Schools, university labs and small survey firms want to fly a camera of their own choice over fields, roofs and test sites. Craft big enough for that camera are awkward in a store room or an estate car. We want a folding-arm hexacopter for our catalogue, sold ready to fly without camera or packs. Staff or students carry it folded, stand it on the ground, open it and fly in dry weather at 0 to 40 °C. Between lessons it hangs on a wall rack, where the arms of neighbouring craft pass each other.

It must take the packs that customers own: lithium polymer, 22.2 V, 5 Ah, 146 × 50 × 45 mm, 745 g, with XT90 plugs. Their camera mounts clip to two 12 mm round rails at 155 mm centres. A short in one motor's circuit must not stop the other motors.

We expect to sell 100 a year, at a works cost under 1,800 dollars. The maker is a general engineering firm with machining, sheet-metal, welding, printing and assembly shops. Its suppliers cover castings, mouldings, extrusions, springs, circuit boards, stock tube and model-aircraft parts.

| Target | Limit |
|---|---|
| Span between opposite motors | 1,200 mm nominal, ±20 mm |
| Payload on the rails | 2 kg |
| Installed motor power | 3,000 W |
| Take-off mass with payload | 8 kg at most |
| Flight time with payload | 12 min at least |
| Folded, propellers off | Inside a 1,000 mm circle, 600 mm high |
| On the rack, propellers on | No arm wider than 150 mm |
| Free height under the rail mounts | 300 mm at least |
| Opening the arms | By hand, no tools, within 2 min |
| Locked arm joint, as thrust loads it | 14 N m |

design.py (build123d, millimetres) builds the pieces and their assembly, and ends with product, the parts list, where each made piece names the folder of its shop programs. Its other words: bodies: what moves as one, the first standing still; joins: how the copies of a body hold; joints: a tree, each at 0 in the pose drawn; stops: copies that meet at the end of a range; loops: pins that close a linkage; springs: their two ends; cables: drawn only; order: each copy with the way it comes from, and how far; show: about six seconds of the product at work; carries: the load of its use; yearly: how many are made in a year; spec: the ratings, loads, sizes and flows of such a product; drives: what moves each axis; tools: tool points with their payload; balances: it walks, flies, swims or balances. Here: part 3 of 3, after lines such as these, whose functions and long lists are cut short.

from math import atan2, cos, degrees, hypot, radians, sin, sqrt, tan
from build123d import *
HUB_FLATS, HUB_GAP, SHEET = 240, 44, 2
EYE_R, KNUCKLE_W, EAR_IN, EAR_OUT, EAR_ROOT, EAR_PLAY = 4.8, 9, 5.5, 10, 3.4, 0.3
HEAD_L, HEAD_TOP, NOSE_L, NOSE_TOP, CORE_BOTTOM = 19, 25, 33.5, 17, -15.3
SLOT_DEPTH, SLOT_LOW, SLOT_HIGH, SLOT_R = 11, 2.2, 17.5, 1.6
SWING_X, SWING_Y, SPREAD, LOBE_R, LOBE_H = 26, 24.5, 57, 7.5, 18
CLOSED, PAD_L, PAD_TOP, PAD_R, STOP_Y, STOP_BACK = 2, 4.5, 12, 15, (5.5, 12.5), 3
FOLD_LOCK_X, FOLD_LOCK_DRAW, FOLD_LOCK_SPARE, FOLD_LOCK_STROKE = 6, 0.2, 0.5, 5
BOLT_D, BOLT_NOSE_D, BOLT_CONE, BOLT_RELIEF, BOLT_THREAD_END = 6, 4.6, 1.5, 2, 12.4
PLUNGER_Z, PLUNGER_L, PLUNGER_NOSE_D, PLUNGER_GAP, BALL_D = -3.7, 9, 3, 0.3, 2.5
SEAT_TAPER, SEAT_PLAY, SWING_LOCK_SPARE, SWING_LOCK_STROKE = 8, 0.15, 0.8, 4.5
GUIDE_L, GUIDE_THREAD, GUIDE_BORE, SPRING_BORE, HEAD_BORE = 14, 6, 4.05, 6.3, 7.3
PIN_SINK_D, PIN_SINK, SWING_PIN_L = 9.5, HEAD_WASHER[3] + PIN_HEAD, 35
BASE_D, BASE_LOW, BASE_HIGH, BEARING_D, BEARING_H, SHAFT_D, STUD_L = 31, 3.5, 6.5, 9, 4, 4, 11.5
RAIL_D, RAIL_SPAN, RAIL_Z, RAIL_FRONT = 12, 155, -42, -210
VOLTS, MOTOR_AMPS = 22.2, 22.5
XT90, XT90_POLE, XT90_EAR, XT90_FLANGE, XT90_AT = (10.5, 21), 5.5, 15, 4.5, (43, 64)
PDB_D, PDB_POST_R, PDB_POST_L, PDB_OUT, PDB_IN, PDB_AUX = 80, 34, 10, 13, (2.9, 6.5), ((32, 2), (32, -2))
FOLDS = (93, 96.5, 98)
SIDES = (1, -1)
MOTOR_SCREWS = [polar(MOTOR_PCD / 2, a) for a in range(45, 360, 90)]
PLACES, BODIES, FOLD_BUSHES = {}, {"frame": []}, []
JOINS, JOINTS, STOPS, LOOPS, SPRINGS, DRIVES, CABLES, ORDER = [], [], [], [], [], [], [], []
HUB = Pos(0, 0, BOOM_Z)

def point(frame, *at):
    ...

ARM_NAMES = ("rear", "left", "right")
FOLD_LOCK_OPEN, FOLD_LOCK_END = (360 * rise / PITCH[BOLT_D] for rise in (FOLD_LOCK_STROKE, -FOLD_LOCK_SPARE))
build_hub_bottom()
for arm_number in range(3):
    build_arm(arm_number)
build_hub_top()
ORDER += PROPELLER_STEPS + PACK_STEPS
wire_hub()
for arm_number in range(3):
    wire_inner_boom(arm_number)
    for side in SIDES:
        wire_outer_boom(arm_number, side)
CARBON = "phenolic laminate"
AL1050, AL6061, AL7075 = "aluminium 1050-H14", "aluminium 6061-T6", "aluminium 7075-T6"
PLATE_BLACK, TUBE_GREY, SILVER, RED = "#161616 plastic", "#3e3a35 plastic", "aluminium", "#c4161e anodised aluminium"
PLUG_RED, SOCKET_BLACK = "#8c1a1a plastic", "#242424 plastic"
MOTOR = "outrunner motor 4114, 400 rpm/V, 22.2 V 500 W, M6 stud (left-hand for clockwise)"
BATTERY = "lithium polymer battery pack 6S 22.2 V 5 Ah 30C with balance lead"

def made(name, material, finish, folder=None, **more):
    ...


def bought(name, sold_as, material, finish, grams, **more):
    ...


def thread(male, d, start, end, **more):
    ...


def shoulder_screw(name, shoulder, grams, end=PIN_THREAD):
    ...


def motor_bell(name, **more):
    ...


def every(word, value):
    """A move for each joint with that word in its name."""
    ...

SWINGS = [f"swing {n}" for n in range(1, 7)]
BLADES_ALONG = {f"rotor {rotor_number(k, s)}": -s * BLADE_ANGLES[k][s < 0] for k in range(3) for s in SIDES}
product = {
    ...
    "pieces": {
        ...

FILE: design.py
        **made("Leg", CARBON, "#2a2826 plastic"),
        **made("Rail", CARBON, "#2a2826 plastic"),
        **made("Long post", AL6061, RED),
        **made("Short post", AL6061, RED),
        **made("Hub clamp base", AL7075, SILVER),
        **made("Clamp cap", AL7075, SILVER),
        **made("Leg clamp base", AL6061, SILVER),
        **made("Leg socket", AL6061, SILVER),
        **made("Rail hanger", AL6061, "black anodised aluminium"),
        **made("End collar", AL7075, SILVER),
        **made("Fork core", AL7075, SILVER, threads=[thread(False, BOLT_D, (FOLD_LOCK_X, 0, HEAD_TOP), (FOLD_LOCK_X, 0, SLOT_HIGH))]),
        **made("Bush", "phosphor bronze", "bronze"),
        **made("Fold lock", AL7075, RED, threads=[thread(True, BOLT_D, (0, 0, -BOLT_RELIEF), (0, 0, -BOLT_THREAD_END))]),
        **made("Swing lock", AL7075, RED),
        **made("Lock spring", "stainless steel 304", "stainless steel"),
        **made("Clevis", AL7075, RED),
        **made("Boom ring", AL6061, SILVER),
        **made("Tip plug", AL6061, SILVER),
        **made("Motor plate", AL6061, SILVER),
        **made("Front motor plate", AL6061, RED, "motor_plate"),
        # Clockwise rotors have a left-hand stud and nut, so that the drag of every propeller tightens its nut
        **made("Propeller nut CCW", AL6061, RED),
        **made("Propeller nut CW", AL6061, RED),
        **made("Fork board", "FR4", "green"),
        **made("Distribution board", "FR4", "black"),
        **bought("Motor base", MOTOR, AL6061, SILVER, 14, threads=[thread(False, 3, (x, y, 0), (x, y, BASE_HIGH)) for x, y in MOTOR_SCREWS]),
        **bought("Motor stator", MOTOR, "copper", "copper", 92),
        **bought("Motor bearing", MOTOR, "bearing steel 100Cr6", "steel", 1),
        **motor_bell("Motor bell CCW"),
        **motor_bell("Motor bell CW", left=True),
        **bought("Propeller CCW", "carbon propeller 16 x 5.5 in, counter-clockwise", CARBON, "#2c2a2a plastic", 25),
        **bought("Propeller CW", "carbon propeller 16 x 5.5 in, clockwise", CARBON, "#2c2a2a plastic", 25),
        **bought("Speed controller", "opto speed controller 40 A, 6S, with heat spreader, settable current limit and XT60 inlet", "FR4", "#27508c plastic", 38),
        **bought("Supply plug", "XT60 cable connector, female, 60 A", "PA6", PLUG_RED, 3.3),
        **bought("Trunk plug", "XT60 cable connector, male, 60 A", "PA6", PLUG_RED, 3.4),
        **bought("Board socket", "XT60PW-F board connector socket, 60 A", "PA6", SOCKET_BLACK, 4.2),
        **bought("Flight controller", "multirotor flight controller, 5 V 3 W, two CAN buses, pack voltage input", "ABS", "#2e2e30 plastic", 40),
        **bought("Inertial unit", "damped inertial sensor unit, CAN, 5 V", AL6061, "#5c5c58 paint", 45),
        **bought("Regulator", "power module, 22.2 V in, 5 V 3 A out, with separate pack voltage input", "ABS", "#2e2e30 plastic", 22),
        **bought("Receiver", "radio receiver 2.4 GHz, S.Bus, 5 V", "ABS", "#202020 plastic", 12),
        **bought("GPS", "satellite and compass module, CAN, 5 V", "ABS", "white plastic", 28),
        **bought("Battery", BATTERY, "PVC", "#1c1b1a plastic", 745),
        **bought("Battery end pad", BATTERY, "foam", "#f6f5ea plastic", 1),
        **bought("Balance plug", BATTERY, "PA6", "white plastic", 1),
        **bought("Battery socket", "XT90 panel connector socket, 90 A, with brass M3 inserts", "PA6", SOCKET_BLACK, 9,
                 threads=[thread(False, 3, (0, s * XT90_EAR, HUB_GAP / 2), (0, s * XT90_EAR, HUB_GAP / 2 - XT90_FLANGE)) for s in SIDES]),
        **bought("Battery plug", "XT90 anti-spark connector plug, 90 A", "PA6", PLUG_RED, 8),
        **bought("Pack guard", "pack guard board built to order, 6S: 80 A fuse, 100 A transistor ideal diode, voltage output, sleeved", "FR4", "#27508c plastic", 20),
        **bought("Ball plunger", "ball spring plunger M4 x 9, acetal ball, hexagon socket, thread lock, 8.5 to 14 N", "stainless steel 303", "stainless steel", 0.6,
                 threads=[thread(True, 4, (0, 0, 1.3), (0, 0, PLUNGER_L))]),
        **bought("Strap", "hook-and-loop battery strap 25 mm, rubber-faced", "fabric", "black fabric", 5),
        **bought("Foot", "rubber tube foot 20 mm", "rubber", "black rubber", 5),
        **bought("Rail cap", "rubber tube cap 12 mm", "rubber", "black rubber", 1.3),
        **bought("Grommet", "flanged rubber damping bush 12 x 16 x 9", "rubber", "black rubber", 1.4),
        **bought("Deck grommet", "rubber cable grommet, bore 9, for a 12 mm hole in 2 mm sheet", "rubber", "black rubber", 0.5),
        **bought("Collar liner", "low-friction nylon edge strip 0.7 x 3, 68 long", "PA6", "black plastic", 0.2),
        **bought("Clevis liner", "rubber cable sleeve 18.5 x 0.7, 14 long", "rubber", "black rubber", 0.65),
        **bought("Tip liner", "rubber cable sleeve 10 x 0.7, 3 long", "rubber", "black rubber", 0.1),
        **bought("Standoff", "aluminium hexagon standoff M3 x 10", AL6061, SILVER, 0.5, threads=[thread(False, 3, (0, 0, 0), (0, 0, PDB_POST_L))]),
        **shoulder_screw("Fold pin", 2 * EAR_OUT, 3.1),
        **shoulder_screw("Swing pin", SWING_PIN_L, 4.5),
        **shoulder_screw("Lock guide", GUIDE_L, 2.5, GUIDE_THREAD),
        **bought("Head washer", "conical spring washer DIN 6796 M4, 1.3 high when free", "spring steel", "zinc steel", 0.4),
        **bought("Nut washer", "conical spring washer DIN 6796 M3, 0.85 high when free", "spring steel", "zinc steel", 0.15),
        # Every screw that goes into metal is set with medium threadlocker
        "Plate screw": {"bought": "ISO7380 M3x6", "finish": "stainless steel"},
        "Bracket screw": {"bought": "ISO7380 M3x8", "finish": "stainless steel"},
        "Clamp screw": {"bought": "ISO4762 M2.5x10", "finish": "stainless steel"},
        "Pinch screw": {"bought": "ISO4762 M3x10", "finish": "stainless steel"},
        "Foot screw": {"bought": "ISO4762 M3x8", "finish": "stainless steel"},
        "Board screw": {"bought": "ISO4762 M2x5", "finish": "stainless steel"},
        "Ring screw": {"bought": "ISO10642 M2.5x8", "finish": "stainless steel"},
        "Clip": {"bought": "DIN6799 3.2", "finish": "stainless steel"},
        "Lock nut": {"bought": "ISO10511 M3", "finish": "stainless steel"},
    },
    "bodies": BODIES,
    "joins": JOINS,
    "joints": JOINTS,
    "stops": STOPS,
    "loops": LOOPS,
    "springs": SPRINGS,
    "drives": DRIVES,
    "tools": [{"on": "Rail-1", "at": point(HUB, 0, 0, RAIL_Z), "payload_kg": 2}],
    "carries": [{"on": ["Rail-1", "Rail-2"], "newtons": 20}],
    "balances": True,

    # Supply rails and their loads:
    #   22.2 V (25.2 V charged): two packs in parallel, each by an XT90 plug (the isolator), a guard with an 80 A fuse and an ideal diode,
    #     and 12 AWG, to the distribution board.
    #     From there an XT60 pair and 12 AWG to each fork board; a 30 A fuse, 16 AWG and an XT60 pair to each 40 A speed controller, so that
    #     a short stops one rotor only; three phases to its motor.
    #     Each controller is set to limit its motor to 22.5 A, whatever the packs' charge: 0.54 N m at 5700 rpm, 14.3 V of back-EMF and 2.3 V in
    #     the winding, 375 W. That draws 19 A from packs run down to 20 V; the wiring is sized for 22.5 A a motor, 45 A a fork, 135 A in all.
    #     The packs have no cut-out: they are charged apart by their balance leads, and the controller lands at low voltage.
    #     It reads each pack between fuse and diode, and refuses to start when they differ by more than 0.2 V.
    #   5 V, 3 A: from the regulator, behind its 2 A fuse, to the flight controller, which feeds the inertial unit, GPS and receiver.
    #   Throttle: flight controller, eight-way flat cable (split in two halves), fork board, opto input of each speed controller.
    #   Stop: radio disarm or failsafe takes the throttle away; pulling the plugs cuts the supply.
    "cables": CABLES,
    "order": ORDER,
    "show": [
        {"move": every("fold lock", FOLD_LOCK_OPEN), "seconds": 0.5},
        {"move": {**{f"{name} fold": -fold for name, fold in zip(ARM_NAMES, FOLDS)}, **BLADES_ALONG}, "seconds": 1.5},
        {"move": {**every("fold lock", 0), **every("swing lock", SWING_LOCK_STROKE)}, "seconds": 0.5},
        {"move": dict.fromkeys(SWINGS, SPREAD - CLOSED - 3), "seconds": 0.9},
        {"move": dict.fromkeys(SWINGS, 0), "seconds": 0.9},
        {"move": every("swing lock", 0), "seconds": 0.25},
        {"move": every("rotor", 1080), "seconds": 1.8, "steady": True},
    ],
    "spec": {"grams": 5600, "volts": VOLTS, "watts": 3000, "loads": [{"joint": joint, "newton_metres": 14} for joint in ("rear fold", "swing 1")]},
}
